**Background**
Small and medium steel fabricators weld machine frames, tanks and flanged pipework that are too heavy to turn by hand. They need a powered welding positioner: a turntable that carries the work, turns it under the torch and tilts it so that each seam lies flat. A machine maker will sell it from a catalogue to such shops and to welding schools. It is a middle-priced product. Price matters, but safe holding and long service matter more. Sales are put at 120 a year.

**Goals**
- Carry 2,000 kg with its centre of gravity 150 mm off the turning axis and 250 mm above the table face.
- Tilt from level to 120 degrees, end to end within a minute.
- Turn without end at 0.1 to 1 rpm, adjustable.
- Hold the load in any position when power fails.
- Take M16 tee bolts for 18 mm slots (DIN 650) on any bolt circle from 500 to 850 mm.
- Carry 300 A of welding return current from the table without sending it through bearings or gears.
- Have emergency stops on the machine and in the operator's hand, and stop by itself at both ends of tilt.

**Constraints**
- Table face at most 1,200 mm above the floor when level. With the table upright, work 1,500 mm across must turn clear of the floor.
- Floor space 2.0 x 1.3 m, table swing included; mass at most 1,500 kg.
- It must not tip under full load before it is bolted down.
- Supply 400 V, three phases, 16 A; motors 3 kW in total. Electrical enclosure IP54.
- Indoor workshop up to 35 °C, with spatter and grinding dust.

The maker cuts, bends, welds, machines and paints in-house. It buys castings, forgings, gears, heat treatment, mouldings, electrical goods and standard drives from regular suppliers.

The designer's answer:

**What 2,000 kg does to each axis**

The work weighs 19.6 kN. With the table upright and the work 150 mm off centre, turning needs 19.6 x 0.15 = 2.94 kN m. Bearing friction brings that to about 3.2 kN m.

Tilting depends on how far the table face stands from the tilt axis. I get that down to 190 mm. The load's lever is then √(440² + 150²) = 465 mm, and its moment 9.1 kN m. The table and hub, about 260 kg some 160 mm above the axis, add nearly 0.4. I design the tilt for 9.5 kN m.

**Where the tilt axis goes**

Swinging arms could put the table face on the tilt axis and cut the moment to 19.6 x √(0.25² + 0.15²) = 5.7 kN m. But the arms must pass outside the table. An 1,100 mm table, with 10 mm gaps, 40 mm arms and 60 mm bearings on each side, is 1,320 mm wide, which is over the limit. I keep a shallow cradle under the table, 850 mm across, between two side walls.

Work 1,500 mm across needs the axis above 750 mm. The 1,200 mm face limit keeps it below 1,010. I set it at 895, so the face is at 1,085. The walls have a throat cut back to 230 mm behind the axis, so that the rim, and work wider than the table, can swing in beyond upright.

At about 71 degrees of tilt the load's centre is furthest forward, 465 mm from the axis. The front pads therefore reach 475 mm.

**Tilting through a half wheel**

A hydraulic cylinder loses half its lever at both ends of a 120 degree swing. On a 300 mm crank its force would rise from 32 to about 62 kN at full tilt, and it needs a power pack and a holding valve. A reducer straight on the trunnion would have to be rated for the whole 9.5 kN m.

A toothed sector solves both problems. It is half of a 118-tooth wheel, module 6, driven by 31 teeth. The reducer then sees 9,500 x 31/118 / 0.97 = 2,570 N m, and a size 175 double worm gives 3,050. With 1,000:1 in the worms, a 1,420 rpm motor tilts the table at 0.37 rpm. A 1.5 kW motor gives 10 N m, and 10 x 3,806 x 0.30 efficiency is about 11 kN m.

At 11 kN m the teeth carry 11/0.354 = 31 kN. On a 40 mm face that is about 290 MPa at the sector's roots and 360 at the pinion's (Lewis factors 0.45 and 0.36). Mild steel would yield, so both are 42CrMo4 with hardened teeth.

The working load along the line of action is 9.5/0.354/cos 20° = 28.6 kN. The pinion shaft runs on into a 6014 bearing in a boss on the wall, which takes 84/116 of it, nearly 21 kN. Shims under the reducer's feet bring it into line with that bearing. Dowel holes are then reamed through foot and pedestal together.

The trunnions are C45, with 70 mm journals in bronze bushes. The gear side sees at most 44 kN, or 14 MPa on the bush. Each bearing block slides down a 42 degree seat to a lip, which takes the thrust down the slope.

**Turning on a ring**

A central shaft in two spaced bearings needs depth, and every 10 mm that this lifts the table and its load adds about 0.2 kN m to the tilt. A four-point slewing ring, 448 mm across and 70 high, takes the work's tipping moment, at worst 19.6 x √(0.358² + 0.15²) = 7.6 kN m, in one flat unit. Its inner ring already has 48 teeth.

An 18-tooth pinion drives it from a size 135 double worm, 900:1, so the whole ratio is 2,400:1. One rpm is 2,400 rpm at the motor, about 84 Hz from the inverter. At 0.1 rpm the self-cooled motor keeps about 6 N m: 6 x 2,400 x 0.24 = 3.45 kN m against 3.2. The reducer sees 1,240 of its 1,400 N m. The pinion's 24 kN is within the output neck's 30 kN overhung rating. An eccentric bush round the reducer's spigot sets the backlash.

**A flat table with tee slots behind it**

The faceplate is 26 mm of S355 with six 18 mm slots. Milling tee slots would need a much thicker plate, so a channel welded behind each slot keeps the bolt head from turning. Between the entry eyes at both ends, the whole bolt head is held on circles from about 455 to 930 mm. Face, slots and bore are cut after welding and stress relief.

**Keeping weld current out of the balls**

A 6 mm copper ring under the table lies on six bare, faced lands. Two 150 A brushes in insulating holders press on it. From them, two 35 mm² leads run to an insulated copper bar, where the welder's return is bolted. The bar's narrowest section is (30 - 13.5) x 6 = 99 mm², so 3 A/mm² at most.

**Plate, not patterns, at 120 a year**

That volume doesn't repay patterns for castings this large. Frame, cradle and table are cut plate and sawn section, welded, stress-relieved, and then machined where accuracy matters. Both bearing seats, the pinion boss and the pedestal top are cut in one set-up. Walls are 20 mm S235; the cradle is S355 with 40 mm sides. Gears are hobbed and hardened; shafts and bushes are turned. Cabinet and pendant are 2 mm folded sheet. Motors, reducers, slewing ring, switchgear and brushes are bought.

**Stops, switches and cables**

Tilt runs at fixed speed through reversing contactors; only turning needs the inverter. Each tilt limit switch blocks its own direction first, then drops the main contactor. A solid block catches the cradle at -1.5 and 122 degrees. Both emergency stops lie in the main contactor's coil circuit.

Each motor has a spring brake. The turning brake stays lifted for as long as a seam takes, and its full 25 W would warm a motor that has little torque to spare at 0.1 rpm. Once lifted, it is therefore held at half voltage, with 6 W. While both brakes are being lifted, the 24 V side draws 0.3 + 1.8 + 1.1 = 3.2 A, so its supply gives 4 A. The brake makes the turn motor 55 mm longer; its end swings 611 mm from the tilt axis and passes the rear plate with over 50 mm to spare.

The enclosure sheds 66 W through about 0.7 m² of wall: 66/(0.7 x 5.5) = 17 K over the room.

The turn motor's cable hangs in a free loop of 1,320 mm, of which full tilt takes 1,130. The cables of the tilt motor and limit switches are clipped to the frame.

**Putting it together and keeping it running**

The tilt drive goes into the frame first and is aligned. The cradle is built up with its sector, turn drive, ring and hub, then lowered by crane until its blocks meet the lips. The table follows, held by twenty M16 screws.

Brushes go in from below once the table is on, and must come out before it is lifted, because only the copper ring keeps them in. The turn reducer unbolts downward with the table in place, once its motor is off. Nipples serve the bushes, the slewing ring and its teeth; the sector is greased by hand.

**Checked against the brief**

- Load: tilt has 11 kN m for 9.5, met. Turning has 3.45 for 3.2, only 8% in hand on estimated friction and efficiency, of which the warmth of the brake's coil takes a part: not shown. It is to be tested at 0.1 rpm with the brake lifted. If it falls short, the motor needs a separately driven fan, and the room for that behind it, and its power within the 3 kW limit, are to be worked out. The ring's load curve is to be confirmed with its supplier.
- Tilt range and time: 120 degrees in 54 s, met. Turning 0.1 to 1 rpm, endless: met for speed, with 240 to 2,400 rpm at the motor; the torque at 0.1 rpm is still to be proved.
- Holding: the last worms lead by 4.6 and 2.7 degrees and should lock. Vibration can make a worm creep, so neither axis relies on that alone. Tilt also has a 16 N m spring brake, against 9,500/3,806 = 2.5 N m at the motor, and turning one of 8 N m, against 2,940/2,400 = 1.2 N m: met.
- Bolt circles: about 455 to 930 mm, met.
- Return current, 300 A: path provided; heating to be tested.
- Emergency stops and tilt limits: met.
- Face height 1,085 mm: met. Work 1,500 mm across clears the floor by 145 mm when upright: met. Tilted further it would strike the pedestal or the floor: at 120 degrees flat work may be about 1,300 mm across, and work 500 mm tall about 1,200. Two tonnes could be torn loose that way, so the tilt must stop at upright unless a key switch frees it for smaller work: missed. Where a third limit switch and its striker can sit, and how they and the key switch are wired, is to be worked out.
- Floor space: about 1.76 x 1.17 m with the table's swing and the pendant cable, and the cabinet door shut: met.
- Mass: about 1,300 kg, estimated; met.
- Tipping: the load stays 10 mm inside the pads' front edge, with the frame's weight behind it. Met, but it should still be anchored.
- Supply: two 1.5 kW motors at 3.5 A each, met. IP54: the cabinet has a sealed door and glands, to be tested. The pendant's corner seams, back, display and speed knob have no seal: missed there, so it needs closed corners and a gasket at each of the other three.
- Spatter and grinding dust: the slewing ring and limit switches are sealed, but the sector is open: missed until it has its cover.
- Long service: not shown. Yearly hours and loads must be set, and the wear of gears, worms and bushes and the fatigue of the trunnions' welds worked out from them.
- Room at 35 °C: an estimated 52 °C inside, only 3 K under the inverter's limit; to be tested. A 40 °C room would be too hot.
- Price: not costed; parts and shop hours must be priced before release.

Two weak spots remain. The stop block is for emergencies: the drive's peak torque against it may leave a small lasting set in the wall, so wall and level switch need inspection afterwards. That wall carries a trunnion, so it must be stiffened until that torque leaves no set even with the load's moment added, which at 122 degrees pushes the same way; by how much is to be worked out. The sector's teeth are uncovered outside the pinion's guard, so dust and spatter must be wiped off before greasing. They can also pull a hand into that guard, so they need a cover; how it clears the table's swing is to be worked out.

The stop at upright, the stiffer wall, the sector's cover and the pendant's seals are needs that this design misses. The model that follows has none of the four; all must be made before release.

design.py (build123d, millimetres) builds the pieces and their assembly, and ends with product, the parts list, where each made piece names the folder of its shop programs. Its other words: bodies: what moves as one, the first standing still; joins: how the copies of a body hold; joints: a tree, each at 0 in the pose drawn; couples: gears, screws, belts and cables; followers: pushed along until they touch; springs: their two ends; cables: drawn only; order: each copy with the way it comes from, and how far; show: about six seconds of the product at work; carries: the load of its use; yearly: how many are made in a year; spec: the ratings, loads, sizes and flows of such a product; turn: leaves its place by turning; drives: what moves each axis; tools: tool points with their payload. Part 1 of 4:

FILE: design.py
"""Two-axis welding positioner for 2000 kg: a welded frame, a cradle tilted by a sector gear, a slotted table on a slewing ring."""
import math

from build123d import *


# ---- Axes. The legs point to +x, the sector lies at -y, and the table is drawn level.
AXIS_Z = 895  # tilt axis above the floor
TABLE_FACE = 190  # table face above the tilt axis
TILT_RANGE = 120
TABLE_TURN = 23  # a slot's angle from +x, as drawn

# ---- Threads and fits
PITCH = {4: 0.7, 6: 1, 8: 1.25, 10: 1.5, 12: 1.75, 16: 2, 20: 2.5}
CORE = {4: 3.3, 6: 5, 8: 6.8, 10: 8.5, 12: 10.2, 16: 14, 20: 17.5}  # tap drills
CLEAR = {4: 4.5, 6: 6.6, 8: 9, 10: 11, 12: 13.5, 16: 17.5, 20: 22}
SINK = {12: (20, 13), 16: (26, 17)}  # counterbores for socket screws: diameter, depth
LEAD_IN, WASHER_T = 1, 1.6
SPRING_WASHER = {8: (14.8, 2), 10: (18.1, 2.2), 12: (21.1, 2.5), 16: (27.4, 3.5)}  # DIN 127 B, pressed flat: diameter, thickness
CLINCH_HOLE, FINE_PITCH = 5.4, 1.5  # for M4 self-clinching nuts; of the brush caps
# Socket and countersunk screws of the drives, bearings and table go in with medium-strength thread locker.

# ---- Frame; it, the cradle and the table are stress-relieved after welding, and machined after that
REAR = -800
PAD, PAD_T, PAD_R = 210, 12, 6
PAD_FRONT, PAD_OUT = 475, 585
ANCHOR_D, ANCHOR_PITCH, ANCHOR_EDGE = 22, 105, 33  # for M20 anchors
CHANNEL_W, CHANNEL_H, CHANNEL_WALL = 140, 60, 8
LEG_OUT, LEG_TOE, LEG_MITRE = 520, 466, 45
LEG_IN = LEG_OUT - CHANNEL_W
BASE_TOP = PAD_T + CHANNEL_H
CAP_T, CAP_L = 6, 78
CROSS_XS = (-135, REAR + CHANNEL_W / 2)
WALL_T, WALL_OUT, WALL_TOP = 20, 510, 885
WALL_IN = WALL_OUT - WALL_T
TOE_X, TOE_LAND = 378, 4
THROAT_X, THROAT_LOW, THROAT_HIGH, THROAT_R = -230, 345, 650, 30
NOSE_X, NOSE_LOW, CORNER_R = 17, 688, 15
KNEE_Z, KNEE_ANGLE = 620, 38
REAR_T, REAR_BEND, REAR_SLOPE = 12, 20, 215
GROMMET_Y, GROMMET_Z, GROMMET_HOLE, GROMMET_BORE = 270, 150, 70, 58
HOOK_XS, HOOK_TOP, HOOK_T = (-210, -590), 805, 15
HOOK_H, HOOK_OUT, HOOK_BACK, HOOK_MOUTH, HOOK_TIP, HOOK_R = 100, 72, 22, 30, 52, 6
SEAT_ANGLE, SEAT_T, SEAT_THREAD = 42, 35, 25.5  # the threads are blind, and end above the wall's edge
SEAT_LIP, SEAT_LIP_H = 12, 8  # the block rests against it, and it takes the thrust down the slope
PEDESTAL_TOP, PEDESTAL_L, PEDESTAL_IN, PEDESTAL_T, PEDESTAL_WEB = 295, 400, -145, 22, 20
PEDESTAL_INSET, PEDESTAL_TAIL, PEDESTAL_TAIL_H = 10, -770, 60
PEDESTAL_STOCK, PEDESTAL_LAND, SNIPE = 3, 50, 12  # the top is faced, but for a land beside the wall's seam
SHIM_L, SHIM_W, SHIM_T = 75, 44, 2  # chosen at assembly to bring the reducer in line with its outer bearing
STOP_ANGLES, STOP_FROM, STOP_TO, STOP_T = (-1.5, 122), 190, 260, 50  # the tilts at which the cradle's side lands on the stop block, and where along it
STOP_BASE_AT, STOP_BASE_ANGLE, STOP_BASE_L, STOP_BASE_W, STOP_BASE_T = 240, 210, 160, 90, 55
BOSS_D, BOSS_BORE, BOSS_T = 145, 100, 22  # it carries the tilt pinion's outer bearing
OUTER_BEARING_D, OUTER_BEARING_W = 110, 20  # 6014; the reducer locates the shaft, so its outer ring floats in an H7 seat
SWITCH_PAD_L, SWITCH_PAD_W, SWITCH_PAD_T = 50, 76, 15
SETTER_L, SETTER_T, SETTER_SCREW, SETTER_SCREWS, SETTER_TRAVEL = 40, 6, 6, 54, 12  # the slotted plate that sets a limit switch
CLIP_W, CLIP_T, CLIP_AT = 14, 1.5, 14
RAIL_L, RAIL_W, RAIL_T = 400, 40, 20
GUARD_R, GUARD_T, GUARD_W = 105, 3, 108  # a drum from the wall to the reducer's cover
WINDOW_W, WINDOW_ARC = 50, 72  # the sector enters it with 5 of room all round

# ---- Trunnions and their blocks
BLOCK_Y, BLOCK_W, BLOCK_BODY, BLOCK_TOP, BLOCK_CORNER = 500, 60, 124, 50, 12
BLOCK_FOOT, BLOCK_FOOT_T, BLOCK_DROP, BLOCK_ROOT = 220, 25, 75, 11
BLOCK_BOLT, BLOCK_BOLTS, BLOCK_HOLE = 20, 176, 24  # a block slides 2 each way along its lip, to set the end float
BLOCK_SPOT, BLOCK_SPOT_DEPTH, BLOCK_BORE_DEPTH, BLOCK_EYE = 34, 1.5, 50, 42
NIPPLE_D, NIPPLE_PITCH, GREASE_D, GREASE_AT = 8, 1, 5, 24  # DIN 71412 A, M8 x 1; from the block's inner face
JOURNAL, JOURNAL_PLAY, JOURNAL_END = 70, 0.2, 93  # the bush closes in by 0.08 when it is pressed
BUSH_D, BUSH_L, BUSH_FLANGE, BUSH_FLANGE_T, BUSH_GROOVE, BUSH_GROOVE_W = 80, 48, 90, 4, 73, 6
PRESS, SPIGOT_PRESS, SLIP, END_FLOAT = 0.08, 0.07, 0.05, 0.3
TRUNNION_SEAT_L, TRUNNION_COLLAR, TRUNNION_TIP, TRUNNION_L = 32, 90, 40, 106
TRUNNION_BEVEL = 7  # a groove weld fills it and is cut flush with the collar, so that the sector seats; a fillet weld holds the inner end
DIAL_D, DIAL_T, DIAL_TICKS, DIAL_SCREW = 56, 2, 36, 8
TICK_W, TICK_DEPTH, TICK_SHORT, TICK_LONG, TICK_EDGE = 0.3, 0.3, 4, 8, 1
POINTER_AT, POINTER_W, POINTER_TIP, POINTER_L, POINTER_SCREW, POINTER_THREAD = 52, 12, 2, 22, 4, 9

# ---- Cradle; heights count from the tilt axis
CRADLE_L, CRADLE_W, CRADLE_TOP, CRADLE_LOW = 560, 850, 50, -95
CRADLE_TOP_T, CRADLE_SIDE_T, CRADLE_END_T = 25, 40, 15
CRADLE_IN = CRADLE_W / 2 - CRADLE_SIDE_T
DECK = CRADLE_TOP - CRADLE_TOP_T
RIB_L, RIB_H, RIB_T, RIB_AT, RIB_ANGLE = 280, 60, 12, (150, 292), 38
NOTCH_R = 110
RING_SEAT, RING_SEAT_BORE = 3, 370
ECCENTRIC, ECCENTRIC_D, ECCENTRIC_L, ECCENTRIC_FLANGE, ECCENTRIC_FLANGE_T = 0.4, 156, 24, 186, 4  # it is turned to set the rotation gears' backlash
ECCENTRIC_PLAY, ECCENTRIC_SCREW, ECCENTRIC_CIRCLE, ECCENTRIC_HOLES = 0.18, 6, 172, 24  # from hole to hole the pinion moves 0.1 at most
PIPE_X, PIPE_D, PIPE_SEAT, PIPE_H, PIPE_PRESS = -127, 18, 14, 56, 0.04  # it lays grease on the ring's teeth as they pass
PIPE_BORE_H, PIPE_JET, PIPE_JETS = 50, 3, (14, 30, 46)
PEEP_AT, PEEP_D = (-140, -62), 40  # the teeth are inspected and gauged through it

# ---- Tilt gearing: 1420 rpm / 1000 x 31 / 118 = 0.37 rpm
TILT_MODULE, SECTOR_TEETH, TILT_TEETH, TILT_BACKLASH = 6, 118, 31, 0.25
SECTOR_T, SECTOR_EDGE, SECTOR_BOSS, SECTOR_ROOT = 40, -10, 120, 12
SECTOR_SCREW, SECTOR_SCREWS, SECTOR_ROW = 16, (-240, -120, 120, 240), -52
SECTOR_DOWEL, SECTOR_DOWELS = 20, (-180, 180)  # spring pins in drilled holes, so that the collar alone centres the sector
TILT_CENTRES, TILT_MESH = TILT_MODULE * (SECTOR_TEETH + TILT_TEETH) / 2, 214  # the pinion lies behind and below the axis
TILT_X, TILT_Z = TILT_CENTRES * math.cos(math.radians(TILT_MESH)), AXIS_Z + TILT_CENTRES * math.sin(math.radians(TILT_MESH))
TILT_Y, TILT_SHOULDER = -305, 89  # the reducer's middle, and from there to the pinion
TILT_SHAFT, TILT_KEY = 70, (20, 12, 70, 4.9)  # DIN 6885: width, height, length, depth in the hub
TILT_PINION_L, TILT_FACE, TILT_HUB, TILT_NOSE, TILT_NOSE_D = 73, 44, 120, 1, 85  # the nose bears on the outer bearing's inner ring
END_PLATE_D, END_PLATE_T, END_SCREW = 70, 10, 12
STRIKER_T, STRIKER_SCREW = 8, 8
LEVEL_STRIKER_FROM, LEVEL_STRIKER_TO, LEVEL_STRIKER_SCREWS = -422, -250, (-315, -270)
TAB_T, TAB_W, TAB_TOP, TAB_LOW, TAB_FOOT, TAB_REACH, TAB_SCREWS = 6, 34, -30, -150, 40, 62, (-45, -78)

# ---- Rotation gearing: 900 x 48 / 18 = 2400 to 1, so 0.1 to 1 rpm is 240 to 2400 rpm at the motor
TURN_MODULE, RING_TEETH, TURN_TEETH, TURN_BACKLASH = 6, 48, 18, 0.18  # the backlash comes off the pinion alone
TURN_X = TURN_MODULE * (RING_TEETH - TURN_TEETH) / 2
TURN_SHAFT, TURN_KEY, TURN_PINION_L, TURN_SHOULDER = 55, (16, 10, 56, 4.3), 60, 130
RING_D, RING_H, RING_STEP, RING_RACE, RING_BALL = 448, 60, 10, 372, 20
RING_BOLT, RING_BOLTS, RING_OUTER_CIRCLE, RING_INNER_CIRCLE, RING_REGISTER = 12, 20, 420, 336, RING_RACE - 2
RING_Z = CRADLE_TOP - RING_SEAT
HUB_Z = RING_Z + RING_STEP + RING_H

# ---- Table
TABLE_D, TABLE_T, TABLE_EDGE, TABLE_BORE = 1100, 26, 1.5, 60
TABLE_SCREW, TABLE_SCREWS, TABLE_CIRCLE = 16, 20, 276
TABLE_SEAT, TABLE_SEAT_D, TABLE_THREAD = 2, 316, 27  # the back is faced where it lies on the hub
CENTRING_RINGS, CENTRING_DEPTH = (450, 600, 750, 900), 0.5
SLOTS, SLOT_W, SLOT_FROM, SLOT_TO, SLOT_EYE = 6, 18, 192, 500, 40  # DIN 650 slot 18; the eyes pass the head of a DIN 787 M16 tee bolt
TABLE_BACK = TABLE_FACE - TABLE_T
COVER_W, COVER_H, COVER_WALL, COVER_FROM, COVER_TO = 46, 26, 7, 170, 525  # 32 inside, which keeps that head from turning
KEY_HOLE = 16  # under each inner eye: a key reaches the slewing ring's screws as the table is turned
RIM_IN, RIM_OUT, RIM_H = 475, 500, 25
HUB_D, HUB_FLANGE_T, HUB_LIP, HUB_BOSS, HUB_H = 386, 19, 6, 310, TABLE_BACK + TABLE_SEAT - HUB_Z
HUB_ROOM, HUB_ROOM_DEPTH, HUB_BORE = 256, 11, 40
HUB_LIFT, HUB_LIFT_CIRCLE, SPIGOT_H, SPIGOT_SHANK = 8, 140, 18, 30  # M8 for eye bolts

# ---- Weld return, 300 A
EARTH_IN, EARTH_OUT, EARTH_T, EARTH_SCREW, EARTH_SCREW_R, EARTH_SCREWS = 250, 310, 6, 6, 262, 18
LAND_L, LAND_DEPTH = 80, 1.5  # a faced, bare land on each slot cover; the ring lies on it in contact grease
EARTH_Z = TABLE_BACK - COVER_H + LAND_DEPTH - EARTH_T
BRUSH_X, BRUSH_Y, BRUSH_D, BRUSH_L = 190, 219, 30, 40
HOLDER_D, HOLDER_H, HOLDER_FLANGE, HOLDER_FLANGE_T, HOLDER_BORE, HOLDER_HOLE = 44, 72, 78, 10, 30.3, 45
HOLDER_SCREW, HOLDER_SCREWS, HOLDER_THREAD, HOLDER_CORE = 6, 60, 16, 21
# With its cap unscrewed, a brush drops out into the open cradle; the lead's lug passes cap and spring.
PLUG_D, PLUG_L, PLUG_HEAD, PLUG_HEAD_T, PLUG_NECK, PLUG_NECK_L, PLUG_CUP, PLUG_CUP_DEPTH, LEAD_HOLE = 36, 14, 40, 10, 33.5, 3, 25, 3, 20
PLUG_PIN, PLUG_PINS, PLUG_PIN_DEPTH = 4, 30, 5  # for a pin spanner
SPRING_D, SPRING_WIRE, SPRING_COILS, SPRING_FREE, SPRING_Z = 24, 1.8, 9, 88, DECK + PLUG_L - PLUG_CUP_DEPTH
SPRING_L, BRUSH_OUT = EARTH_Z - BRUSH_L - SPRING_Z, EARTH_Z - CRADLE_TOP - HOLDER_H
BAR_L, BAR_W, BAR_T, BAR_Y, BAR_Z, BAR_POSTS, BAR_SCREW, BAR_STUD = 140, 30, 6, 95, -72, 100, 8, 12
INSULATOR_D, INSULATOR_H, LUG_T, LUG_L = 30, 20, 3, 36

# ---- Bought drives
WORM_1, WORM_1_D, WORM_2_D, STAGE_AT, STAGE_W, MOTOR_AT = 80, 44, 70, 215, 110, 178  # centres, worms, first stage, motor flange
CASE_HALF, CASE_COVER, CASE_BOSS = 62, 12, 87
TILT_SIZE, TILT_STAGES, TURN_SIZE, TURN_STAGES = 175, (20, 50), 135, (15, 60)  # the last worms lead by 4.6 and 2.7 degrees, and lock themselves
CASE_R = {TILT_SIZE: 150, TURN_SIZE: 120}
FOOT_L, FOOT_W, FOOT_T, FOOT_BOLT, FOOT_BOLTS, FOOT_DOWEL = 380, 240, 25, 16, (290, 196), 16
JACK_SCREW, JACK_SCREWS, PULLER, PULLER_DEPTH = 12, (350, 130), 8, 12  # forcing screws lift the foot off its shims, and a puller draws the dowels
OUTPUT_NECK, OUTPUT_FACE, OUTPUT_SPIGOT, OUTPUT_SPIGOT_L, OUTPUT_FLANGE_T, OUTPUT_EDGE = 200, 100, 140, 28, 18, 20
TILT_BEARING, TURN_BEARING = (130, 42, 70), (120, 90, 123)  # the output bearings next to the pinions; the second lies in the spigot
OUTPUT_SCREW, OUTPUT_SCREWS, OUTPUT_SHIFT = 16, (280, 152), 24  # bolted from below, so the drive comes out with the table on
MOTOR_FLANGE, MOTOR_FLANGE_T, MOTOR_CIRCLE, MOTOR_SPIGOT, MOTOR_BOLT = 200, 11, 165, 130, 10  # IEC 90L B5
MOTOR_SHAFT, MOTOR_SHAFT_L, MOTOR_KEY, MOTOR_D, MOTOR_L = 24, 50, (8, 7, 40, 3.3), 174, 283
MOTOR_NECK, MOTOR_NECK_L, MOTOR_COWL, MOTOR_BOX, MOTOR_BOX_TOP, MOTOR_BOX_AT = 137, 46, 70, 98, 134, 105
MOTOR_GLAND = (-MOTOR_BOX / 2 - 24, 108, -MOTOR_BOX_AT)
ROTOR_STEPS = ((52, -30, -15), (88, -175, -65), (52, -208, -193))  # bearing, cage, bearing
BRAKE_D, BRAKE_L = 128, 55
SWITCH_W, SWITCH_L, SWITCH_HEAD, SWITCH_SCREW, SWITCH_SCREWS, SWITCH_SCREW_AT = 30, 62, 12, 4, 20, -30
LEVER_L, LEVER_HUB, LEVER_END, LEVER_SHAFT, LEVER_AT, LEVER_T, ROLLER_D, ROLLER_W = 30, 14, 9, 6, 16, 3, 18, 6
SWITCH_PRESS, SWITCH_TRAVEL = 15, 70  # degrees of the lever: its first contact opens at 15, its second at 27, and the stop block holds it under 40
LEVEL_SWITCH_X, LEVEL_SWITCH_LEAN, LEVER_ANGLES = -389, 20, (30, 90)  # each lever from its body's axis, as it trips

# ---- Control box: x across, y up, z from its back toward the door
SHEET_T, SHEET_R, SEAM = 2, 2, 0.2
BOX_W, BOX_H, BOX_D, BOX_LIP, BOX_Y, BOX_Z = 520, 460, 250, 30, -150, 255
BOX_SCREW, BOX_SCREWS = 8, (340, 300)
BOX_SCREW_Y = 25
DOOR_W, DOOR_H, DOOR_D, DOOR_GAP, DOOR_OPEN, SEAL_W, SEAL_SQUEEZE = 496, 436, 9, 1, 195, 10, 1
DOOR_FACE = BOX_D + DOOR_GAP + DOOR_D
HINGE_D, HINGE_L, HINGE_PIN, HINGE_YS, HINGE_GAP = 10, 50, 6, (-150, 150), 0.3
HINGE_X, HINGE_Z = -DOOR_W / 2 - HINGE_D / 2 - HINGE_GAP, BOX_D + HINGE_D / 2 + HINGE_GAP
LOCK_X, LOCK_D, LOCK_CAM, LOCK_TONGUE_T, LOCK_SCREW = 200, 19, 42, 2.5, 6
PANEL_HOLE = 22.3  # IEC 60947-5-1 control devices
LAMP_AT, RESET_AT, STOP_AT = (0, 55), (-60, -20), (50, -20)
SMALL_GLAND, LARGE_GLAND, INLET_D, HOLE_PLAY = 20, 32, 28, 0.4
MOTOR_GLANDS, SWITCH_GLANDS, PENDANT_GLAND = ((-150, 150), (-150, 105)), ((-195, 150), (-195, 105)), (-150, 203)  # y, z in the far side
INLET_AT, SPARE_GLAND = (-195, 170), (-200, 95)  # y, z in the near side
PLATE_W, PLATE_H, PLATE_T, PLATE_R, PLATE_SCREW, PLATE_SCREWS, STANDOFF_D, STANDOFF_L = 440, 380, 4, 5, 6, (416, 356), 8.7, 14
PLATE_Z = STANDOFF_L + PLATE_T
PEG_D, PEG_L, PEG_X, PEG_GAP = 8, 25, -190, 2  # under the top lip, so that the shut door can't be lifted off its hinges
BOND_ON_BOX, BOND_ON_FRAME = (-170, 40), (180, 220)  # y, z of the studs that earth the frame
EARTH_STUD, EARTH_STUD_L, EARTH_STUD_FOOT, TERMINAL_L, TOOTHED_T, BOX_EARTH_AT, DOOR_EARTH_AT = 6, 12, 1, 18, 0.7, (60, -210), (-150, -150)
GEAR_SCREW, GEAR_X, GEAR_L, GEAR_SCREWS, ROW_YS, DUCT_YS = 4, 50, 320, 296, (140, 0, -140), (70, -70)
DIN_W, DIN_H, DIN_BACK, DUCT_W, DUCT_H, DUCT_PITCH = 35, 7.5, 27, 36, 60, 20  # EN 60715 top-hat rail
INVERTER_AT, INVERTER, INVERTER_SCREWS = (-175, 80), (72, 150, 136), 166
TRANSFORMER_AT, TRANSFORMER, TRANSFORMER_SCREWS = (-175, -100), (76, 60, 78), 80

# ---- Pendant: x along it, z out of its face
PENDANT_L, PENDANT_W, PENDANT_D, PENDANT_X, PENDANT_Y = 210, 100, 65, -1025, -35
PENDANT_SCREW, PENDANT_SCREWS, PENDANT_SCREW_Z, PENDANT_LIP = 4, 150, 12, 20
PENDANT_STOP, PENDANT_SELECTOR, PENDANT_KNOB, PENDANT_BUTTONS = (62, 0), (15, -20), (15, 22), ((-27, -21), (-27, 21))
DISPLAY_AT, DISPLAY_CUT, KNOB_HOLE, KNOB_SCREW, KNOB_SCREW_Z = (-74, 0), (26, 45), 8.3, 4, 12
HOOP_D, HOOP_L, HOOP_H, HOOP_R, HOOP_Y = 8, 190, 42, 16, 42

LOW, HIGH = (Align.CENTER, Align.CENTER, Align.MIN), (Align.CENTER, Align.CENTER, Align.MAX)
ALONG = {"x": Rot(0, 90, 0), "y": Rot(-90, 0, 0), "z": Rot(0, 0, 0)}
SIDES = (-1, 1)


# ---------------------------------------------------------------- features that many pieces use
def polar(r, angle):
    return r * math.cos(math.radians(angle)), r * math.sin(math.radians(angle))


def ring_of(diameter, count, start=0):
    return [polar(diameter / 2, start + 360 * k / count) for k in range(count)]


def corners(across, up, x=0, y=0):
    return [(x + i * across / 2, y + j * up / 2) for i in SIDES for j in SIDES]


def barrel(axis, d, start, end, at=(0, 0, 0), mode=Mode.ADD):
    """A cylinder along an axis through at."""
    with Locations(Pos(at) * ALONG[axis] * Pos(0, 0, (start + end) / 2)):
        Cylinder(d / 2, abs(end - start), mode=mode)


def lead_in(axis, d, face, inward, at=(0, 0, 0), size=LEAD_IN):
    """The chamfer at a bore's mouth; the bore runs from face toward inward (1 or -1)."""
    with Locations(Pos(at) * ALONG[axis] * Pos(0, 0, face) * Rot(0 if inward > 0 else 180, 0, 0)):
        Cone(d / 2 + size, d / 2, size, align=LOW, mode=Mode.SUBTRACT)


def blind_thread(axis, d, face, inward, depth, at):
    """A tapped hole, drilled three pitches deeper than its thread."""
    barrel(axis, d, face, face + inward * depth, at, Mode.SUBTRACT)
    barrel(axis, CORE[d], face, face + inward * (depth + 3 * PITCH[d]), at, Mode.SUBTRACT)


def round_corners(sketch, *rounds):
    for point, radius in rounds:
        fillet(sketch.vertices().sort_by_distance((*point, 0))[0], radius)


def gear_outline(module, teeth, backlash, addendum=1, dedendum=1.25):
    """Involute teeth of 20 degrees, with the root fillet that a hob leaves; one tooth is centred on +x."""
    pitch, pressure, corner = module * teeth / 2, math.radians(20), 0.2 * module
    base, tip, root = pitch * math.cos(pressure), pitch + addendum * module, pitch - dedendum * module
    sunk = dedendum * module - corner
    aside = math.pi * module / 4 + backlash / 2 - sunk * math.tan(pressure) - corner / math.cos(pressure)

    def half(r):
        involute = lambda a: math.tan(a) - a
        return math.degrees((math.pi * module / 2 - backlash) / (2 * pitch) + involute(pressure) - involute(math.acos(base / r)))

    def fillet_point(slope):
        """Radius, and angle from the tooth's middle, where the hob's corner touches with that slope."""
        rolled = sunk * math.tan(slope)
        x, y = rolled + corner * math.sin(slope), pitch - sunk - corner * math.cos(slope)
        return math.hypot(x, y), 180 / teeth - math.degrees(math.atan2(x, y) - (rolled - aside) / pitch)

    foot = [fillet_point(math.radians(slope)) for slope in (0, 20, 38, 52, 62, 70)]
    flank = [foot[-1], *[(r, half(r)) for r in (foot[-1][0] + (tip - foot[-1][0]) * (k / 5) ** 1.5 for k in range(1, 6))]]
    with BuildSketch() as outline:
        with BuildLine():
            for k in range(teeth):
                a, b = 360 * k / teeth, 360 * (k + 1) / teeth
                for side in SIDES:
                    for points in (foot, flank):
                        Spline([polar(r, a + side * angle) for r, angle in points])
                ThreePointArc(polar(tip, a - half(tip)), polar(tip, a), polar(tip, a + half(tip)))
                ThreePointArc(polar(root, a + foot[0][1]), polar(root, (a + b) / 2), polar(root, b - foot[0][1]))
        make_face()
    return outline.sketch


def keyed_bore(d, key, length):
    barrel("z", d, 0, length, mode=Mode.SUBTRACT)
    Box(d + 2 * key[3], key[0], length, align=LOW, mode=Mode.SUBTRACT)  # two keyways, opposite each other
    lead_in("z", d, 0, 1)


def flange(turn, reach, width, depth, wider=0):
    """A square bend and its leg, down from the edge of a sheet whose top is z = 0; the edge lies at reach along x, turned about z."""
    outer = SHEET_R + SHEET_T
    with BuildPart() as bent:
        with BuildSketch(Plane.XZ):
            with Locations((reach, -outer)):
                Circle(outer)
                Circle(SHEET_R, mode=Mode.SUBTRACT)
                Rectangle(outer, outer, align=Align.MIN, mode=Mode.INTERSECT)
        extrude(amount=width / 2, both=True)
        with Locations((reach + SHEET_R, 0, -outer)):
            Box(SHEET_T, width + 2 * wider, depth - outer, align=(Align.MIN, Align.CENTER, Align.MAX))
    return bent.part.rotate(Axis.Z, turn)


def pan(length, width, depth):
    """A sheet with four flanges; its outer face is z = 0."""
    flat_l, flat_w = length - 2 * (SHEET_R + SHEET_T), width - 2 * (SHEET_R + SHEET_T)
    with BuildPart() as folded:
        Box(flat_l, flat_w, SHEET_T, align=HIGH)
        for turn in (0, 180):
            add(flange(turn, flat_l / 2, flat_w, depth, SHEET_R - SEAM))
            add(flange(turn + 90, flat_w / 2, flat_l, depth, SHEET_R - SEAM))
    return folded.part


def channel(width, height, wall, start, end):
    """A length of channel along x, its back on z = 0 and its flanges up."""
    with BuildPart() as length:
        with BuildSketch(Plane.YZ.offset(start)):
            Rectangle(width, height, align=(Align.CENTER, Align.MIN))
            with Locations((0, wall)):
                Rectangle(width - 2 * wall, height, align=(Align.CENTER, Align.MIN), mode=Mode.SUBTRACT)
        extrude(amount=end - start)
    return length.part


# ---------------------------------------------------------------- frame
def make_foot_pad():
    with BuildPart() as pad:
        with BuildSketch():
            RectangleRounded(PAD, PAD, PAD_R)
            with Locations(*[(s * ANCHOR_PITCH / 2, PAD / 2 - ANCHOR_EDGE) for s in SIDES]):
                Circle(ANCHOR_D / 2, mode=Mode.SUBTRACT)
        extrude(amount=PAD_T)
    return pad.part


LEG_FRONT = LEG_TOE - CHANNEL_H * math.tan(math.radians(LEG_MITRE))


def make_leg():
    with BuildPart() as leg:
        add(channel(CHANNEL_W, CHANNEL_H, CHANNEL_WALL, REAR, LEG_TOE + 1))
        split(bisect_by=Plane((LEG_FRONT, 0, 0), z_dir=(-math.cos(math.radians(LEG_MITRE)), 0, math.sin(math.radians(LEG_MITRE)))))
    return leg.part


def make_leg_cap():
    with BuildPart() as cap:
        Box(CAP_L, CHANNEL_W, CAP_T, align=(Align.MAX, Align.CENTER, Align.MIN))
    return cap.part


def make_leg_end():
    with BuildPart() as end:
        Box(CHANNEL_W - 2 * CHANNEL_WALL, CHANNEL_H - CHANNEL_WALL, CAP_T, align=(Align.CENTER, Align.MIN, Align.MIN))
    return end.part


def make_cross_member():
    with BuildPart() as member:
        add(channel(CHANNEL_W, CHANNEL_H, CHANNEL_WALL, -LEG_IN, LEG_IN))
    return member.part


def make_side_wall():
    drop, slope = BLOCK_DROP + SEAT_T, math.radians(SEAT_ANGLE)
    seat_top = ((AXIS_Z - WALL_TOP) / math.tan(slope) - drop / math.sin(slope), WALL_TOP)
    seat_low = (NOSE_X, AXIS_Z - drop / math.cos(slope) - NOSE_X * math.tan(slope))
    shoulder = (REAR + (WALL_TOP - KNEE_Z) * math.tan(math.radians(KNEE_ANGLE)), WALL_TOP)
    throat, jaw, nose, knee = (THROAT_X, THROAT_LOW), (THROAT_X, THROAT_HIGH), (NOSE_X, NOSE_LOW), (REAR, KNEE_Z)
    with BuildPart() as wall:
        with BuildSketch() as outline:
            Polygon((REAR, BASE_TOP), (TOE_X, BASE_TOP), (TOE_X, BASE_TOP + TOE_LAND), throat, jaw, nose, seat_low, seat_top, shoulder, knee, align=None)
            round_corners(outline, (throat, THROAT_R), (jaw, CORNER_R), (nose, CORNER_R), (shoulder, THROAT_R), (knee, REAR_BEND + REAR_T))
        extrude(amount=WALL_T)
    return wall.part


def make_rear_plate():
    """Its outer face is z = 0, x runs up it, and the bend's corner is at x = 0."""
    inner = (-REAR_T * math.tan(math.radians(KNEE_ANGLE / 2)), REAR_T)
    tip, across = polar(REAR_SLOPE, KNEE_ANGLE), polar(REAR_T, KNEE_ANGLE + 90)
    with BuildPart() as plate:
        with BuildSketch(Plane.XZ) as section:
            Polygon((BASE_TOP - KNEE_Z, 0), (0, 0), tip, (tip[0] + across[0], tip[1] + across[1]), inner, (BASE_TOP - KNEE_Z, REAR_T), align=None)
            round_corners(section, ((0, 0), REAR_BEND + REAR_T), (inner, REAR_BEND))
        extrude(amount=WALL_IN, both=True)
        barrel("z", GROMMET_HOLE, 0, REAR_T, (GROMMET_Z - KNEE_Z, -GROMMET_Y, 0), Mode.SUBTRACT)
    return plate.part


def make_hook():
    """A sling passes under it; x stands out from the wall."""
    mouth = HOOK_BACK + HOOK_MOUTH
    with BuildPart() as hook:
        with BuildSketch() as outline:
            Polygon((0, 0), (0, -HOOK_H), (HOOK_BACK, -HOOK_H), (HOOK_BACK, -HOOK_TIP), (HOOK_OUT, -HOOK_TIP), (HOOK_OUT, 0), align=None)
            with Locations((HOOK_BACK + HOOK_MOUTH / 2, -HOOK_TIP)):
                SlotOverall(2 * HOOK_MOUTH, HOOK_MOUTH, rotation=90, mode=Mode.SUBTRACT)
            round_corners(outline, *[(p, HOOK_R) for p in ((HOOK_OUT, 0), (HOOK_OUT, -HOOK_TIP), (mouth, -HOOK_TIP), (HOOK_BACK, -HOOK_H))])
        extrude(amount=HOOK_T)
    return hook.part


def make_bearing_seat():
    """x runs down the slope."""
    with BuildPart() as seat:
        Box(BLOCK_FOOT, BLOCK_W, SEAT_T, align=HIGH)
        with Locations((BLOCK_FOOT / 2, 0, -SEAT_T)):
            Box(SEAT_LIP, BLOCK_W, SEAT_T + SEAT_LIP_H, align=(Align.MIN, Align.CENTER, Align.MIN))
        for s in SIDES:
            blind_thread("z", BLOCK_BOLT, 0, -1, SEAT_THREAD, (s * BLOCK_BOLTS / 2, 0, 0))
    return seat.part


FOOT_DOWELS = [(s * FOOT_BOLTS[0] / 4, s * FOOT_BOLTS[1] / 2) for s in SIDES]
PEDESTAL_X = round(TILT_X) + PEDESTAL_L / 2 - PEDESTAL_INSET  # the front web's face
PEDESTAL_H = PEDESTAL_TOP - PEDESTAL_T - BASE_TOP
PEDESTAL_W, PEDESTAL_WALL = WALL_IN + PEDESTAL_IN, -WALL_IN - TILT_Y  # it reaches the side wall, which lies there from the reducer's middle


def make_pedestal_top():
    with BuildPart() as top:
        with BuildSketch(Plane.XY.offset(PEDESTAL_STOCK)) as outline:
            with Locations((0, PEDESTAL_WALL)):
                Rectangle(PEDESTAL_L, PEDESTAL_W, align=(Align.CENTER, Align.MIN))
            fillet(outline.vertices().group_by(Axis.Y)[-1], PAD_R)
        extrude(amount=-PEDESTAL_STOCK - PEDESTAL_T)
        with Locations((0, PEDESTAL_WALL + PEDESTAL_LAND)):
            Box(PEDESTAL_L, PEDESTAL_W, PEDESTAL_STOCK, align=(Align.CENTER, Align.MIN, Align.MIN), mode=Mode.SUBTRACT)
        with Locations(*corners(*FOOT_BOLTS)):
            Hole(FOOT_BOLT / 2)
        with Locations(*FOOT_DOWELS):
            Hole(FOOT_DOWEL / 2)
    return top.part


def make_foot_shim():
    """Its slot is open, so it is drawn out along x with the bolt in place."""
    with BuildPart() as shim:
        with BuildSketch():
            with Locations(((FOOT_L - FOOT_BOLTS[0] - SHIM_L) / 2, 0)):
                RectangleRounded(SHIM_L, SHIM_W, PAD_R)
            SlotCenterPoint((-SHIM_L / 2, 0), (0, 0), CLEAR[FOOT_BOLT], mode=Mode.SUBTRACT)
        extrude(amount=SHIM_T)
    return shim.part


def make_pedestal_front():
    """x = 0 is welded to the side wall; the corner there clears the leg's seam."""
    with BuildPart() as front:
        with BuildSketch():
            Polygon((SNIPE, 0), (PEDESTAL_W, 0), (PEDESTAL_W, PEDESTAL_H), (0, PEDESTAL_H), (0, SNIPE), align=None)
        extrude(amount=PEDESTAL_WEB)
    return front.part


def make_pedestal_side():
    """It bridges the two cross members; x = 0 is its front end."""
    length, under = PEDESTAL_X - PEDESTAL_WEB - PEDESTAL_TAIL, PEDESTAL_L - PEDESTAL_INSET - PEDESTAL_WEB
    with BuildPart() as side:
        with BuildSketch():
            Polygon((0, 0), (0, PEDESTAL_H), (-under, PEDESTAL_H), (-length, PEDESTAL_TAIL_H), (-length, 0), align=None)
        extrude(amount=PEDESTAL_WEB)
    return side.part


def make_switch_pad():
    with BuildPart() as pad:
        with BuildSketch():
            RectangleRounded(SWITCH_PAD_W, SWITCH_PAD_L, PAD_R)
        extrude(amount=-SWITCH_PAD_T)
        with GridLocations(SETTER_SCREWS, 0, 2, 1):
            Hole(SETTER_SCREW / 2)
    return pad.part


def make_switch_plate():
    with BuildPart() as plate:
        with BuildSketch():
            RectangleRounded(SWITCH_PAD_W, SETTER_L, PAD_R)
            with GridLocations(SETTER_SCREWS, 0, 2, 1):
                SlotCenterToCenter(SETTER_TRAVEL, CLEAR[SETTER_SCREW], rotation=90, mode=Mode.SUBTRACT)
        extrude(amount=-SETTER_T)
        with GridLocations(SWITCH_SCREWS, 0, 2, 1):
            Hole(SWITCH_SCREW / 2)
    return plate.part


def make_box_rail():
    with BuildPart() as rail:
        Box(RAIL_W, RAIL_L, RAIL_T, align=HIGH)
        with GridLocations(0, BOX_SCREWS[1], 1, 2):
            Hole(BOX_SCREW / 2)
    return rail.part


WINDOW_AT = WALL_IN - (CRADLE_W + SECTOR_T) / 2


def make_pinion_guard():
    """z = 0 is welded to the wall; its seam lies at +x and its window at -x."""
    with BuildPart() as guard:
        Cylinder(GUARD_R + GUARD_T, GUARD_W, align=LOW)
        Hole(GUARD_R)
        with BuildSketch(Plane.XY.offset(WINDOW_AT)):
            Polygon((0, 0), *[polar(2 * GUARD_R, 180 + s * WINDOW_ARC / 2) for s in SIDES], align=None)
        extrude(amount=WINDOW_W / 2, both=True, mode=Mode.SUBTRACT)
    return guard.part


def make_pinion_boss():
    """z = 0 is welded to the wall."""
    with BuildPart() as boss:
        Cylinder(BOSS_D / 2, BOSS_T, align=LOW)
        Hole(BOSS_BORE / 2)
        barrel("z", OUTER_BEARING_D, BOSS_T - OUTER_BEARING_W, BOSS_T, mode=Mode.SUBTRACT)
        lead_in("z", OUTER_BEARING_D, BOSS_T, -1)
    return boss.part


def make_stop_base():
    with BuildPart() as base:
        with BuildSketch():
            RectangleRounded(STOP_BASE_W, STOP_BASE_L, CORNER_R)
        extrude(amount=STOP_BASE_T)
    return base.part


def make_stop_block():
    """The tilt axis is z. One face lies under the cradle's rear end, the other in the way of its front end."""
    def underside(x, tilt):
        return tuple(Vector(x, CRADLE_LOW).rotate(Axis.Z, -tilt))[:2]

    back, forward = STOP_ANGLES
    with BuildPart() as block:
        with BuildSketch() as outline:
            Polygon(underside(-STOP_FROM, back), underside(-STOP_TO, back), underside(STOP_TO, forward), underside(STOP_FROM, forward), align=None)
            fillet(outline.vertices(), PAD_R / 2)
        extrude(amount=STOP_T)
    return block.part


# ---------------------------------------------------------------- tilt bearings
def make_trunnion_block():
    """The bore runs along y, the outer face is at +y."""
    body, foot, ledge, inner = BLOCK_BODY / 2, BLOCK_FOOT / 2, BLOCK_FOOT_T - BLOCK_DROP, -BLOCK_W / 2
    right = [(foot, -BLOCK_DROP), (foot, ledge), (body, ledge), (body, BLOCK_TOP - BLOCK_CORNER), (body - BLOCK_CORNER, BLOCK_TOP)]
    with BuildPart() as block:
        with BuildSketch(Plane.XZ) as outline:
            Polygon(*right, *[(-x, z) for x, z in right[::-1]], align=None)
            round_corners(outline, *[((s * body, ledge), BLOCK_ROOT) for s in SIDES])
        extrude(amount=BLOCK_W / 2, both=True)
        barrel("y", BUSH_D, inner, inner + BLOCK_BORE_DEPTH, mode=Mode.SUBTRACT)
        barrel("y", BLOCK_EYE, inner, -inner, mode=Mode.SUBTRACT)
        lead_in("y", BUSH_D, inner, 1)
        with Locations(*[(s * BLOCK_BOLTS / 2, 0, ledge) for s in SIDES]):
            CounterBoreHole(BLOCK_HOLE / 2, BLOCK_SPOT / 2, BLOCK_SPOT_DEPTH)
        barrel("z", NIPPLE_D, 0, BLOCK_TOP, (0, inner + GREASE_AT, 0), Mode.SUBTRACT)
        blind_thread("y", POINTER_SCREW, -inner, -1, POINTER_THREAD, (0, 0, -POINTER_AT))
    return block.part


def make_bush():
    """Its flange's underside is z = 0."""
    bore, seat = JOURNAL / 2, (BUSH_D + PRESS) / 2
    with BuildPart() as bush:
        with BuildSketch(Plane.XZ):
            Polygon((bore + LEAD_IN, BUSH_FLANGE_T), (bore, BUSH_FLANGE_T - LEAD_IN), (bore, -BUSH_L), (seat - LEAD_IN, -BUSH_L), (seat, LEAD_IN - BUSH_L),
                    (seat, 0), (BUSH_FLANGE / 2, 0), (BUSH_FLANGE / 2, BUSH_FLANGE_T), align=None)
        revolve(axis=Axis.Z)
        barrel("z", BUSH_GROOVE, -GREASE_AT - BUSH_GROOVE_W / 2, -GREASE_AT + BUSH_GROOVE_W / 2, mode=Mode.SUBTRACT)
        barrel("x", GREASE_D, 0, BUSH_D, (0, 0, -GREASE_AT), Mode.SUBTRACT)
    return bush.part


COLLAR_L = BLOCK_Y - BLOCK_W / 2 - BUSH_FLANGE_T - END_FLOAT - CRADLE_W / 2
TRUNNION_STEPS = ((JOURNAL + PRESS, -TRUNNION_SEAT_L, 0), (TRUNNION_COLLAR - SLIP, 0, COLLAR_L), (JOURNAL - JOURNAL_PLAY, COLLAR_L, JOURNAL_END), (TRUNNION_TIP, JOURNAL_END, TRUNNION_L))
DIAL_THREAD = 16


def make_trunnion():
    """Seat, collar, journal and tip; z = 0 lies on the cradle's side."""
    with BuildPart() as trunnion:
        for d, start, end in TRUNNION_STEPS:
            barrel("z", d, start, end)
        for z in (-TRUNNION_SEAT_L, 0, COLLAR_L, JOURNAL_END, TRUNNION_L):
            chamfer(trunnion.edges().filter_by(GeomType.CIRCLE).filter_by_position(Axis.Z, z - 0.01, z + 0.01).sort_by(SortBy.RADIUS)[-1], LEAD_IN if z else TRUNNION_BEVEL)
        blind_thread("z", DIAL_SCREW, TRUNNION_L, -1, DIAL_THREAD, (0, 0, 0))
    return trunnion.part


TICKS = [(360 * k / DIAL_TICKS, TICK_SHORT if k % 3 else TICK_LONG) for k in range(DIAL_TICKS)]


def make_dial():
    with BuildPart() as dial:
        Cylinder(DIAL_D / 2, DIAL_T, align=LOW)
        Hole(CLEAR[DIAL_SCREW] / 2)
        with BuildSketch(Plane.XY.offset(DIAL_T)):
            for angle, length in TICKS:
                with PolarLocations(DIAL_D / 2 - TICK_EDGE - length / 2, 1, angle):
                    Rectangle(length, TICK_W)
        extrude(amount=-TICK_DEPTH, mode=Mode.SUBTRACT)
    return dial.part


def make_pointer():
    with BuildPart() as pointer:
        with BuildSketch():
            Circle(POINTER_W / 2)
            Polygon((-POINTER_W / 2, 0), (POINTER_W / 2, 0), (POINTER_TIP / 2, POINTER_L), (-POINTER_TIP / 2, POINTER_L), align=None)
            Circle(CLEAR[POINTER_SCREW] / 2, mode=Mode.SUBTRACT)
        extrude(amount=DIAL_T)
    return pointer.part


# ---------------------------------------------------------------- cradle
OUTER_BOLTS = ring_of(RING_OUTER_CIRCLE, RING_BOLTS, 180 / RING_BOLTS)
INNER_BOLTS = ring_of(RING_INNER_CIRCLE, RING_BOLTS, 180 / RING_BOLTS)
OUTPUT_BOLTS = corners(*OUTPUT_SCREWS[::-1], x=TURN_X + OUTPUT_SHIFT)
BRUSHES = [(s * BRUSH_X, BRUSH_Y) for s in SIDES]
HOLDER_BOLTS = [(x + s * HOLDER_SCREWS / 2, y) for x, y in BRUSHES for s in SIDES]
TABLE_BOLTS = ring_of(TABLE_CIRCLE, TABLE_SCREWS, 180 / TABLE_SCREWS)
ECCENTRIC_AT = (TURN_X, ECCENTRIC)
ECCENTRIC_BOLTS = [(TURN_X + x, ECCENTRIC + y) for x, y in (polar(ECCENTRIC_CIRCLE / 2, 180 + s * 2 * 360 / ECCENTRIC_HOLES) for s in SIDES)]
RING_SEAT_D = RING_D + 0.2


def make_cradle_top():
    with BuildPart() as top:
        Box(CRADLE_L, 2 * CRADLE_IN, CRADLE_TOP_T, align=HIGH)
        with BuildSketch():
            Circle(RING_SEAT_D / 2)
            Circle(RING_SEAT_BORE / 2, mode=Mode.SUBTRACT)
        extrude(amount=-RING_SEAT, mode=Mode.SUBTRACT)
        with Locations(ECCENTRIC_AT):
            Hole(ECCENTRIC_D / 2)
        lead_in("z", ECCENTRIC_D, 0, -1, (*ECCENTRIC_AT, 0))
        with Locations(*ECCENTRIC_BOLTS):
            Hole(ECCENTRIC_SCREW / 2)
        with Locations((PIPE_X, 0)):
            Hole(PIPE_SEAT / 2)
        with Locations(PEEP_AT):
            Hole(PEEP_D / 2)
        with Locations(*OUTER_BOLTS):
            Hole(RING_BOLT / 2)
        with Locations(*OUTPUT_BOLTS):
            Hole(OUTPUT_SCREW / 2)
        with Locations(*BRUSHES):
            Hole(HOLDER_HOLE / 2)
        with Locations(*HOLDER_BOLTS):
            Hole(HOLDER_SCREW / 2)
    return top.part


def make_eccentric_bush():
    """Its flange lies on the cradle with z = 0; the reducer's spigot stands in its bore."""
    with BuildPart() as bush:
        Cylinder((ECCENTRIC_D - ECCENTRIC_PLAY) / 2, ECCENTRIC_L, align=HIGH)
        chamfer(bush.edges().filter_by(GeomType.CIRCLE).sort_by(Axis.Z)[0], LEAD_IN)
        Cylinder(ECCENTRIC_FLANGE / 2, ECCENTRIC_FLANGE_T, align=LOW)
        with Locations((0, -ECCENTRIC)):
            Hole((OUTPUT_SPIGOT + SLIP) / 2)
        with PolarLocations(ECCENTRIC_CIRCLE / 2, ECCENTRIC_HOLES):
            Hole(CLEAR[ECCENTRIC_SCREW] / 2)
    return bush.part


PIPE_THREAD = 8


def make_grease_pipe():
    """Its shoulder lies on the cradle with z = 0; the nipple is underneath, and the jets look at the teeth."""
    with BuildPart() as pipe:
        Cylinder(PIPE_D / 2, PIPE_H, align=LOW)
        Cylinder((PIPE_SEAT + PIPE_PRESS) / 2, CRADLE_TOP_T, align=HIGH)
        ends = pipe.edges().filter_by(GeomType.CIRCLE).sort_by(Axis.Z)
        chamfer([ends[0], ends[-1]], LEAD_IN)
        barrel("z", NIPPLE_D - NIPPLE_PITCH, -CRADLE_TOP_T, PIPE_BORE_H, mode=Mode.SUBTRACT)
        barrel("z", NIPPLE_D, -CRADLE_TOP_T, PIPE_THREAD - CRADLE_TOP_T, mode=Mode.SUBTRACT)
        for z in PIPE_JETS:
            barrel("x", PIPE_JET, 0, -PIPE_D, (0, 0, z), Mode.SUBTRACT)
    return pipe.part


def cradle_side():
    """The tilt axis is z, and the outer face is z = 0."""
    with BuildPart() as side:
        with Locations((0, (CRADLE_TOP + CRADLE_LOW) / 2)):
            Box(CRADLE_L, CRADLE_TOP - CRADLE_LOW, CRADLE_SIDE_T, align=HIGH)
        Hole(JOURNAL / 2)
        lead_in("z", JOURNAL, 0, -1)
    return side.part


def make_cradle_gear_side():
    with BuildPart() as side:
        add(cradle_side())
        with Locations(*[(x, SECTOR_ROW) for x in SECTOR_SCREWS]):
            Hole(SECTOR_SCREW / 2)
        with Locations(*[(x, SECTOR_ROW) for x in SECTOR_DOWELS]):
            Hole(SECTOR_DOWEL / 2)
    return side.part


STRIKER_THREAD = 16


def make_cradle_plain_side():
    with BuildPart() as side:
        add(cradle_side())
        for y in TAB_SCREWS:
            blind_thread("x", STRIKER_SCREW, -CRADLE_L / 2, 1, STRIKER_THREAD, (0, y, -CRADLE_SIDE_T / 2))
    return side.part


def make_cradle_front():
    with BuildPart() as front:
        with Locations((0, CRADLE_LOW)):
            Box(2 * CRADLE_IN, DECK - CRADLE_LOW, CRADLE_END_T, align=(Align.CENTER, Align.MIN, Align.MIN))
        with Locations(*[(BAR_Y + s * BAR_POSTS / 2, BAR_Z) for s in SIDES]):
            Hole(BAR_SCREW / 2)
    return front.part


def make_cradle_rear():
    with BuildPart() as rear:
        with BuildSketch():
            with Locations((0, CRADLE_LOW)):
                Rectangle(2 * CRADLE_IN, DECK - CRADLE_LOW, align=(Align.CENTER, Align.MIN))
            with Locations((STAGE_AT, DECK - OUTPUT_FACE - WORM_1)):
                Circle(NOTCH_R, mode=Mode.SUBTRACT)  # the motor passes here
        extrude(amount=CRADLE_END_T)
    return rear.part


def make_cradle_rib():
    with BuildPart() as rib:
        Box(RIB_L, RIB_H, RIB_T, align=(Align.CENTER, Align.MAX, Align.CENTER))
    return rib.part


# ---------------------------------------------------------------- gears
def sector_blank():
    tip = TILT_MODULE * (SECTOR_TEETH + 2)
    with BuildSketch() as blank:
        Circle(tip / 2)
        with Locations((0, SECTOR_EDGE)):
            Rectangle(2 * tip, tip, align=(Align.CENTER, Align.MIN), mode=Mode.SUBTRACT)
        Circle(SECTOR_BOSS / 2)
        round_corners(blank, *[((s * SECTOR_BOSS / 2, SECTOR_EDGE), SECTOR_ROOT) for s in SIDES])
    return blank.face()

def make_sector():
    """The tilt axis is z; it lies on the cradle with z = 0."""
    with BuildPart() as sector:
        with BuildSketch():
            add(gear_outline(TILT_MODULE, SECTOR_TEETH, TILT_BACKLASH))
            with Locations((0, SECTOR_EDGE)):
                Rectangle(TILT_MODULE * (SECTOR_TEETH + 4), TILT_MODULE * SECTOR_TEETH, align=(Align.CENTER, Align.MIN), mode=Mode.SUBTRACT)
            add(sector_blank() & Rectangle(2 * SECTOR_BOSS, 2 * SECTOR_BOSS, mode=Mode.PRIVATE))
            Circle(TRUNNION_COLLAR / 2, mode=Mode.SUBTRACT)
        extrude(amount=SECTOR_T)
        lead_in("z", TRUNNION_COLLAR, 0, 1)  # it clears the corner of the collar's weld
        with Locations(*[(x, SECTOR_ROW, SECTOR_T) for x in SECTOR_SCREWS]):
            CounterBoreHole(CLEAR[SECTOR_SCREW] / 2, SINK[SECTOR_SCREW][0] / 2, SINK[SECTOR_SCREW][1])
        with Locations(*[(x, SECTOR_ROW) for x in SECTOR_DOWELS]):
            Hole(SECTOR_DOWEL / 2)
        for x in LEVEL_STRIKER_SCREWS:
            blind_thread("y", STRIKER_SCREW, SECTOR_EDGE, -1, STRIKER_THREAD, (x, 0, SECTOR_T / 2))
    return sector.part


def make_tilt_pinion():
    with BuildPart() as pinion:
        with BuildSketch(Plane.XY.offset(TILT_PINION_L - TILT_NOSE - TILT_FACE)):
            add(gear_outline(TILT_MODULE, TILT_TEETH, TILT_BACKLASH))
        extrude(amount=TILT_FACE)
        Cylinder(TILT_HUB / 2, TILT_PINION_L - TILT_NOSE, align=LOW)
        Cylinder(TILT_NOSE_D / 2, TILT_PINION_L, align=LOW)
        keyed_bore(TILT_SHAFT, TILT_KEY, TILT_PINION_L)
    return pinion.part


def make_turn_pinion():
    with BuildPart() as pinion:
        extrude(gear_outline(TURN_MODULE, TURN_TEETH, TURN_BACKLASH), TURN_PINION_L, dir=(0, 0, 1))
        keyed_bore(TURN_SHAFT, TURN_KEY, TURN_PINION_L)
    return pinion.part


def make_end_plate():
    with BuildPart() as plate:
        Cylinder(END_PLATE_D / 2, END_PLATE_T, align=HIGH)
        CounterSinkHole(CLEAR[END_SCREW] / 2, 1.12 * END_SCREW, counter_sink_angle=90)  # ISO 10642
    return plate.part


def make_level_striker():
    with BuildPart() as striker:
        with BuildSketch():
            with Locations((LEVEL_STRIKER_FROM, 0)):
                Rectangle(LEVEL_STRIKER_TO - LEVEL_STRIKER_FROM, SECTOR_T, align=(Align.MIN, Align.CENTER))
        extrude(amount=STRIKER_T)
        with Locations(*[(x, 0, STRIKER_T) for x in LEVEL_STRIKER_SCREWS]):
            CounterSinkHole(CLEAR[STRIKER_SCREW] / 2, 1.12 * STRIKER_SCREW, counter_sink_angle=90)  # ISO 10642
    return striker.part


def make_end_striker():
    half, knee = TAB_W / 2, TAB_LOW + TAB_FOOT
    with BuildPart() as striker:
        with BuildSketch() as outline:
            Polygon((-half, TAB_TOP), (-half, TAB_LOW), (TAB_REACH, TAB_LOW), (TAB_REACH, knee), (half, knee), (half, TAB_TOP), align=None)
            fillet(outline.vertices(), TAB_T / 2)
            with Locations(*[(0, y) for y in TAB_SCREWS]):
                Circle(CLEAR[STRIKER_SCREW] / 2, mode=Mode.SUBTRACT)
        extrude(amount=TAB_T)
    return striker.part


# ---------------------------------------------------------------- table
def make_faceplate():
    with BuildPart() as plate:
        Cylinder(TABLE_D / 2, TABLE_T, align=HIGH)
        chamfer(plate.edges().filter_by(GeomType.CIRCLE).sort_by(Axis.Z)[-1], TABLE_EDGE)
        with BuildSketch():
            Circle(TABLE_BORE / 2)
            with PolarLocations((SLOT_FROM + SLOT_TO) / 2, SLOTS):
                Rectangle(SLOT_TO - SLOT_FROM, SLOT_W)
                with GridLocations(SLOT_TO - SLOT_FROM, 0, 2, 1):
                    Circle(SLOT_EYE / 2)
        extrude(amount=-TABLE_T, mode=Mode.SUBTRACT)
        with Locations(*TABLE_BOLTS):
            CounterBoreHole(CLEAR[TABLE_SCREW] / 2, SINK[TABLE_SCREW][0] / 2, SINK[TABLE_SCREW][1])
        barrel("z", TABLE_SEAT_D, -TABLE_T, TABLE_SEAT - TABLE_T, mode=Mode.SUBTRACT)
        with BuildSketch(Plane.XZ):
            with Locations(*[(d / 2, 0) for d in CENTRING_RINGS]):
                RegularPolygon(CENTRING_DEPTH, 4)
        revolve(axis=Axis.Z, mode=Mode.SUBTRACT)
    return plate.part


LAND_AT = (EARTH_IN + EARTH_OUT) / 2
LAND_BOLTS = [(EARTH_SCREW_R, s * EARTH_SCREWS / 2) for s in SIDES]
EARTH_BOLTS = [tuple(Vector(spot).rotate(Axis.Z, 360 * k / SLOTS))[:2] for k in range(SLOTS) for spot in LAND_BOLTS]


def make_slot_cover():
    """Welded behind a slot, it makes that a tee slot."""
    with BuildPart() as cover:
        add(channel(COVER_W, COVER_H, COVER_WALL, COVER_FROM, COVER_TO))
        with Locations((LAND_AT, 0)):
            Box(LAND_L, COVER_W, LAND_DEPTH, align=LOW, mode=Mode.SUBTRACT)
        with Locations(*LAND_BOLTS):
            Hole(EARTH_SCREW / 2)
        with Locations((RING_OUTER_CIRCLE / 2, 0)):
            Hole(KEY_HOLE / 2)
    return cover.part


def make_rim_segment():
    """It spans between the slot covers at 0 and 60 degrees."""
    with BuildPart() as segment:
        with BuildSketch():
            Circle(RIM_OUT)
            Circle(RIM_IN, mode=Mode.SUBTRACT)
            Polygon((0, 0), (TABLE_D, 0), polar(TABLE_D, 360 / SLOTS), align=None, mode=Mode.INTERSECT)
            for angle in (0, 360 / SLOTS):
                Rectangle(2 * TABLE_D, COVER_W, rotation=angle, mode=Mode.SUBTRACT)
        extrude(amount=RIM_H)
    return segment.part


def make_hub():
    """It lies on the slewing ring with z = 0, and closes the gear room. Eye bolts in the table's threads carry the cradle on the crane."""
    with BuildPart() as hub:
        barrel("z", HUB_D, -HUB_LIP, HUB_FLANGE_T)
        Cylinder(HUB_BOSS / 2, HUB_H, align=LOW)
        barrel("z", RING_REGISTER + 2 * SLIP, -HUB_LIP, 0, mode=Mode.SUBTRACT)
        lead_in("z", RING_REGISTER + 2 * SLIP, -HUB_LIP, 1)
        barrel("z", HUB_ROOM, 0, HUB_ROOM_DEPTH, mode=Mode.SUBTRACT)
        Hole(HUB_BORE / 2)
        lead_in("z", HUB_BORE, HUB_H, -1)
        with Locations(*[(x, y, HUB_FLANGE_T) for x, y in INNER_BOLTS]):
            CounterBoreHole(CLEAR[RING_BOLT] / 2, SINK[RING_BOLT][0] / 2, SINK[RING_BOLT][1])
        for x, y in TABLE_BOLTS:
            blind_thread("z", TABLE_SCREW, HUB_H, -1, TABLE_THREAD, (x, y, 0))
        with PolarLocations(HUB_LIFT_CIRCLE / 2, 4):
            Hole(HUB_LIFT / 2)
    return hub.part


def make_centre_spigot():
    with BuildPart() as spigot:
        Cylinder((TABLE_BORE - SLIP) / 2, SPIGOT_H, align=LOW)
        Cylinder((HUB_BORE + SPIGOT_PRESS) / 2, SPIGOT_SHANK, align=HIGH)
        ends = spigot.edges().filter_by(GeomType.CIRCLE).sort_by(Axis.Z)
        chamfer([ends[0], ends[-1]], LEAD_IN)
    return spigot.part


# ---------------------------------------------------------------- weld return
def make_earth_ring():
    """The brushes run on its top face, z = 0, which looks down in the machine."""
    with BuildPart() as ring:
        with BuildSketch():
            Circle(EARTH_OUT)
            Circle(EARTH_IN, mode=Mode.SUBTRACT)
        extrude(amount=-EARTH_T)
        with Locations(*EARTH_BOLTS):
            CounterSinkHole(CLEAR[EARTH_SCREW] / 2, 1.12 * EARTH_SCREW, counter_sink_angle=90)  # ISO 10642
    return ring.part


def make_brush_holder():
    """Its flange lies on the cradle with z = 0, and its tail passes through."""
    with BuildPart() as holder:
        Cylinder(HOLDER_FLANGE / 2, HOLDER_FLANGE_T, align=LOW)
        barrel("z", HOLDER_D, -CRADLE_TOP_T, HOLDER_H)
        Hole(HOLDER_BORE / 2)
        barrel("z", PLUG_D - FINE_PITCH, -CRADLE_TOP_T, HOLDER_CORE - CRADLE_TOP_T, mode=Mode.SUBTRACT)
        lead_in("z", HOLDER_BORE, HOLDER_CORE - CRADLE_TOP_T, 1)
        barrel("z", PLUG_D, -CRADLE_TOP_T, HOLDER_THREAD - CRADLE_TOP_T, mode=Mode.SUBTRACT)
        with GridLocations(HOLDER_SCREWS, 0, 2, 1):
            Hole(CLEAR[HOLDER_SCREW] / 2)
    return holder.part


def make_brush_cap():
    """Its head bears on the holder's tail with z = 0; the spring stands in its cup."""
    with BuildPart() as cap:
        barrel("z", PLUG_D, PLUG_NECK_L, PLUG_L)
        chamfer(cap.edges().filter_by(GeomType.CIRCLE).sort_by(Axis.Z)[-1], LEAD_IN)
        barrel("z", PLUG_NECK, 0, PLUG_NECK_L)
        Cylinder(PLUG_HEAD / 2, PLUG_HEAD_T, align=HIGH)
        Hole(LEAD_HOLE / 2)
        barrel("z", PLUG_CUP, PLUG_L - PLUG_CUP_DEPTH, PLUG_L, mode=Mode.SUBTRACT)
        for s in SIDES:
            barrel("z", PLUG_PIN, -PLUG_HEAD_T, PLUG_PIN_DEPTH - PLUG_HEAD_T, (s * PLUG_PINS / 2, 0, 0), Mode.SUBTRACT)
    return cap.part


def make_brush_spring():
    with BuildPart() as spring:
        Cylinder(SPRING_D / 2, SPRING_L, align=LOW)
        Hole(SPRING_D / 2 - SPRING_WIRE)
    return spring.part


def make_earth_bar():
    with BuildPart() as bar:
        with BuildSketch():
            RectangleRounded(BAR_L, BAR_W, BAR_T / 2)
            Circle(CLEAR[BAR_STUD] / 2, mode=Mode.SUBTRACT)  # the welder's return lead is bolted here
            with GridLocations(BAR_POSTS, 0, 2, 1):
                Circle(CLEAR[BAR_SCREW] / 2, mode=Mode.SUBTRACT)
        extrude(amount=BAR_T)
    return bar.part
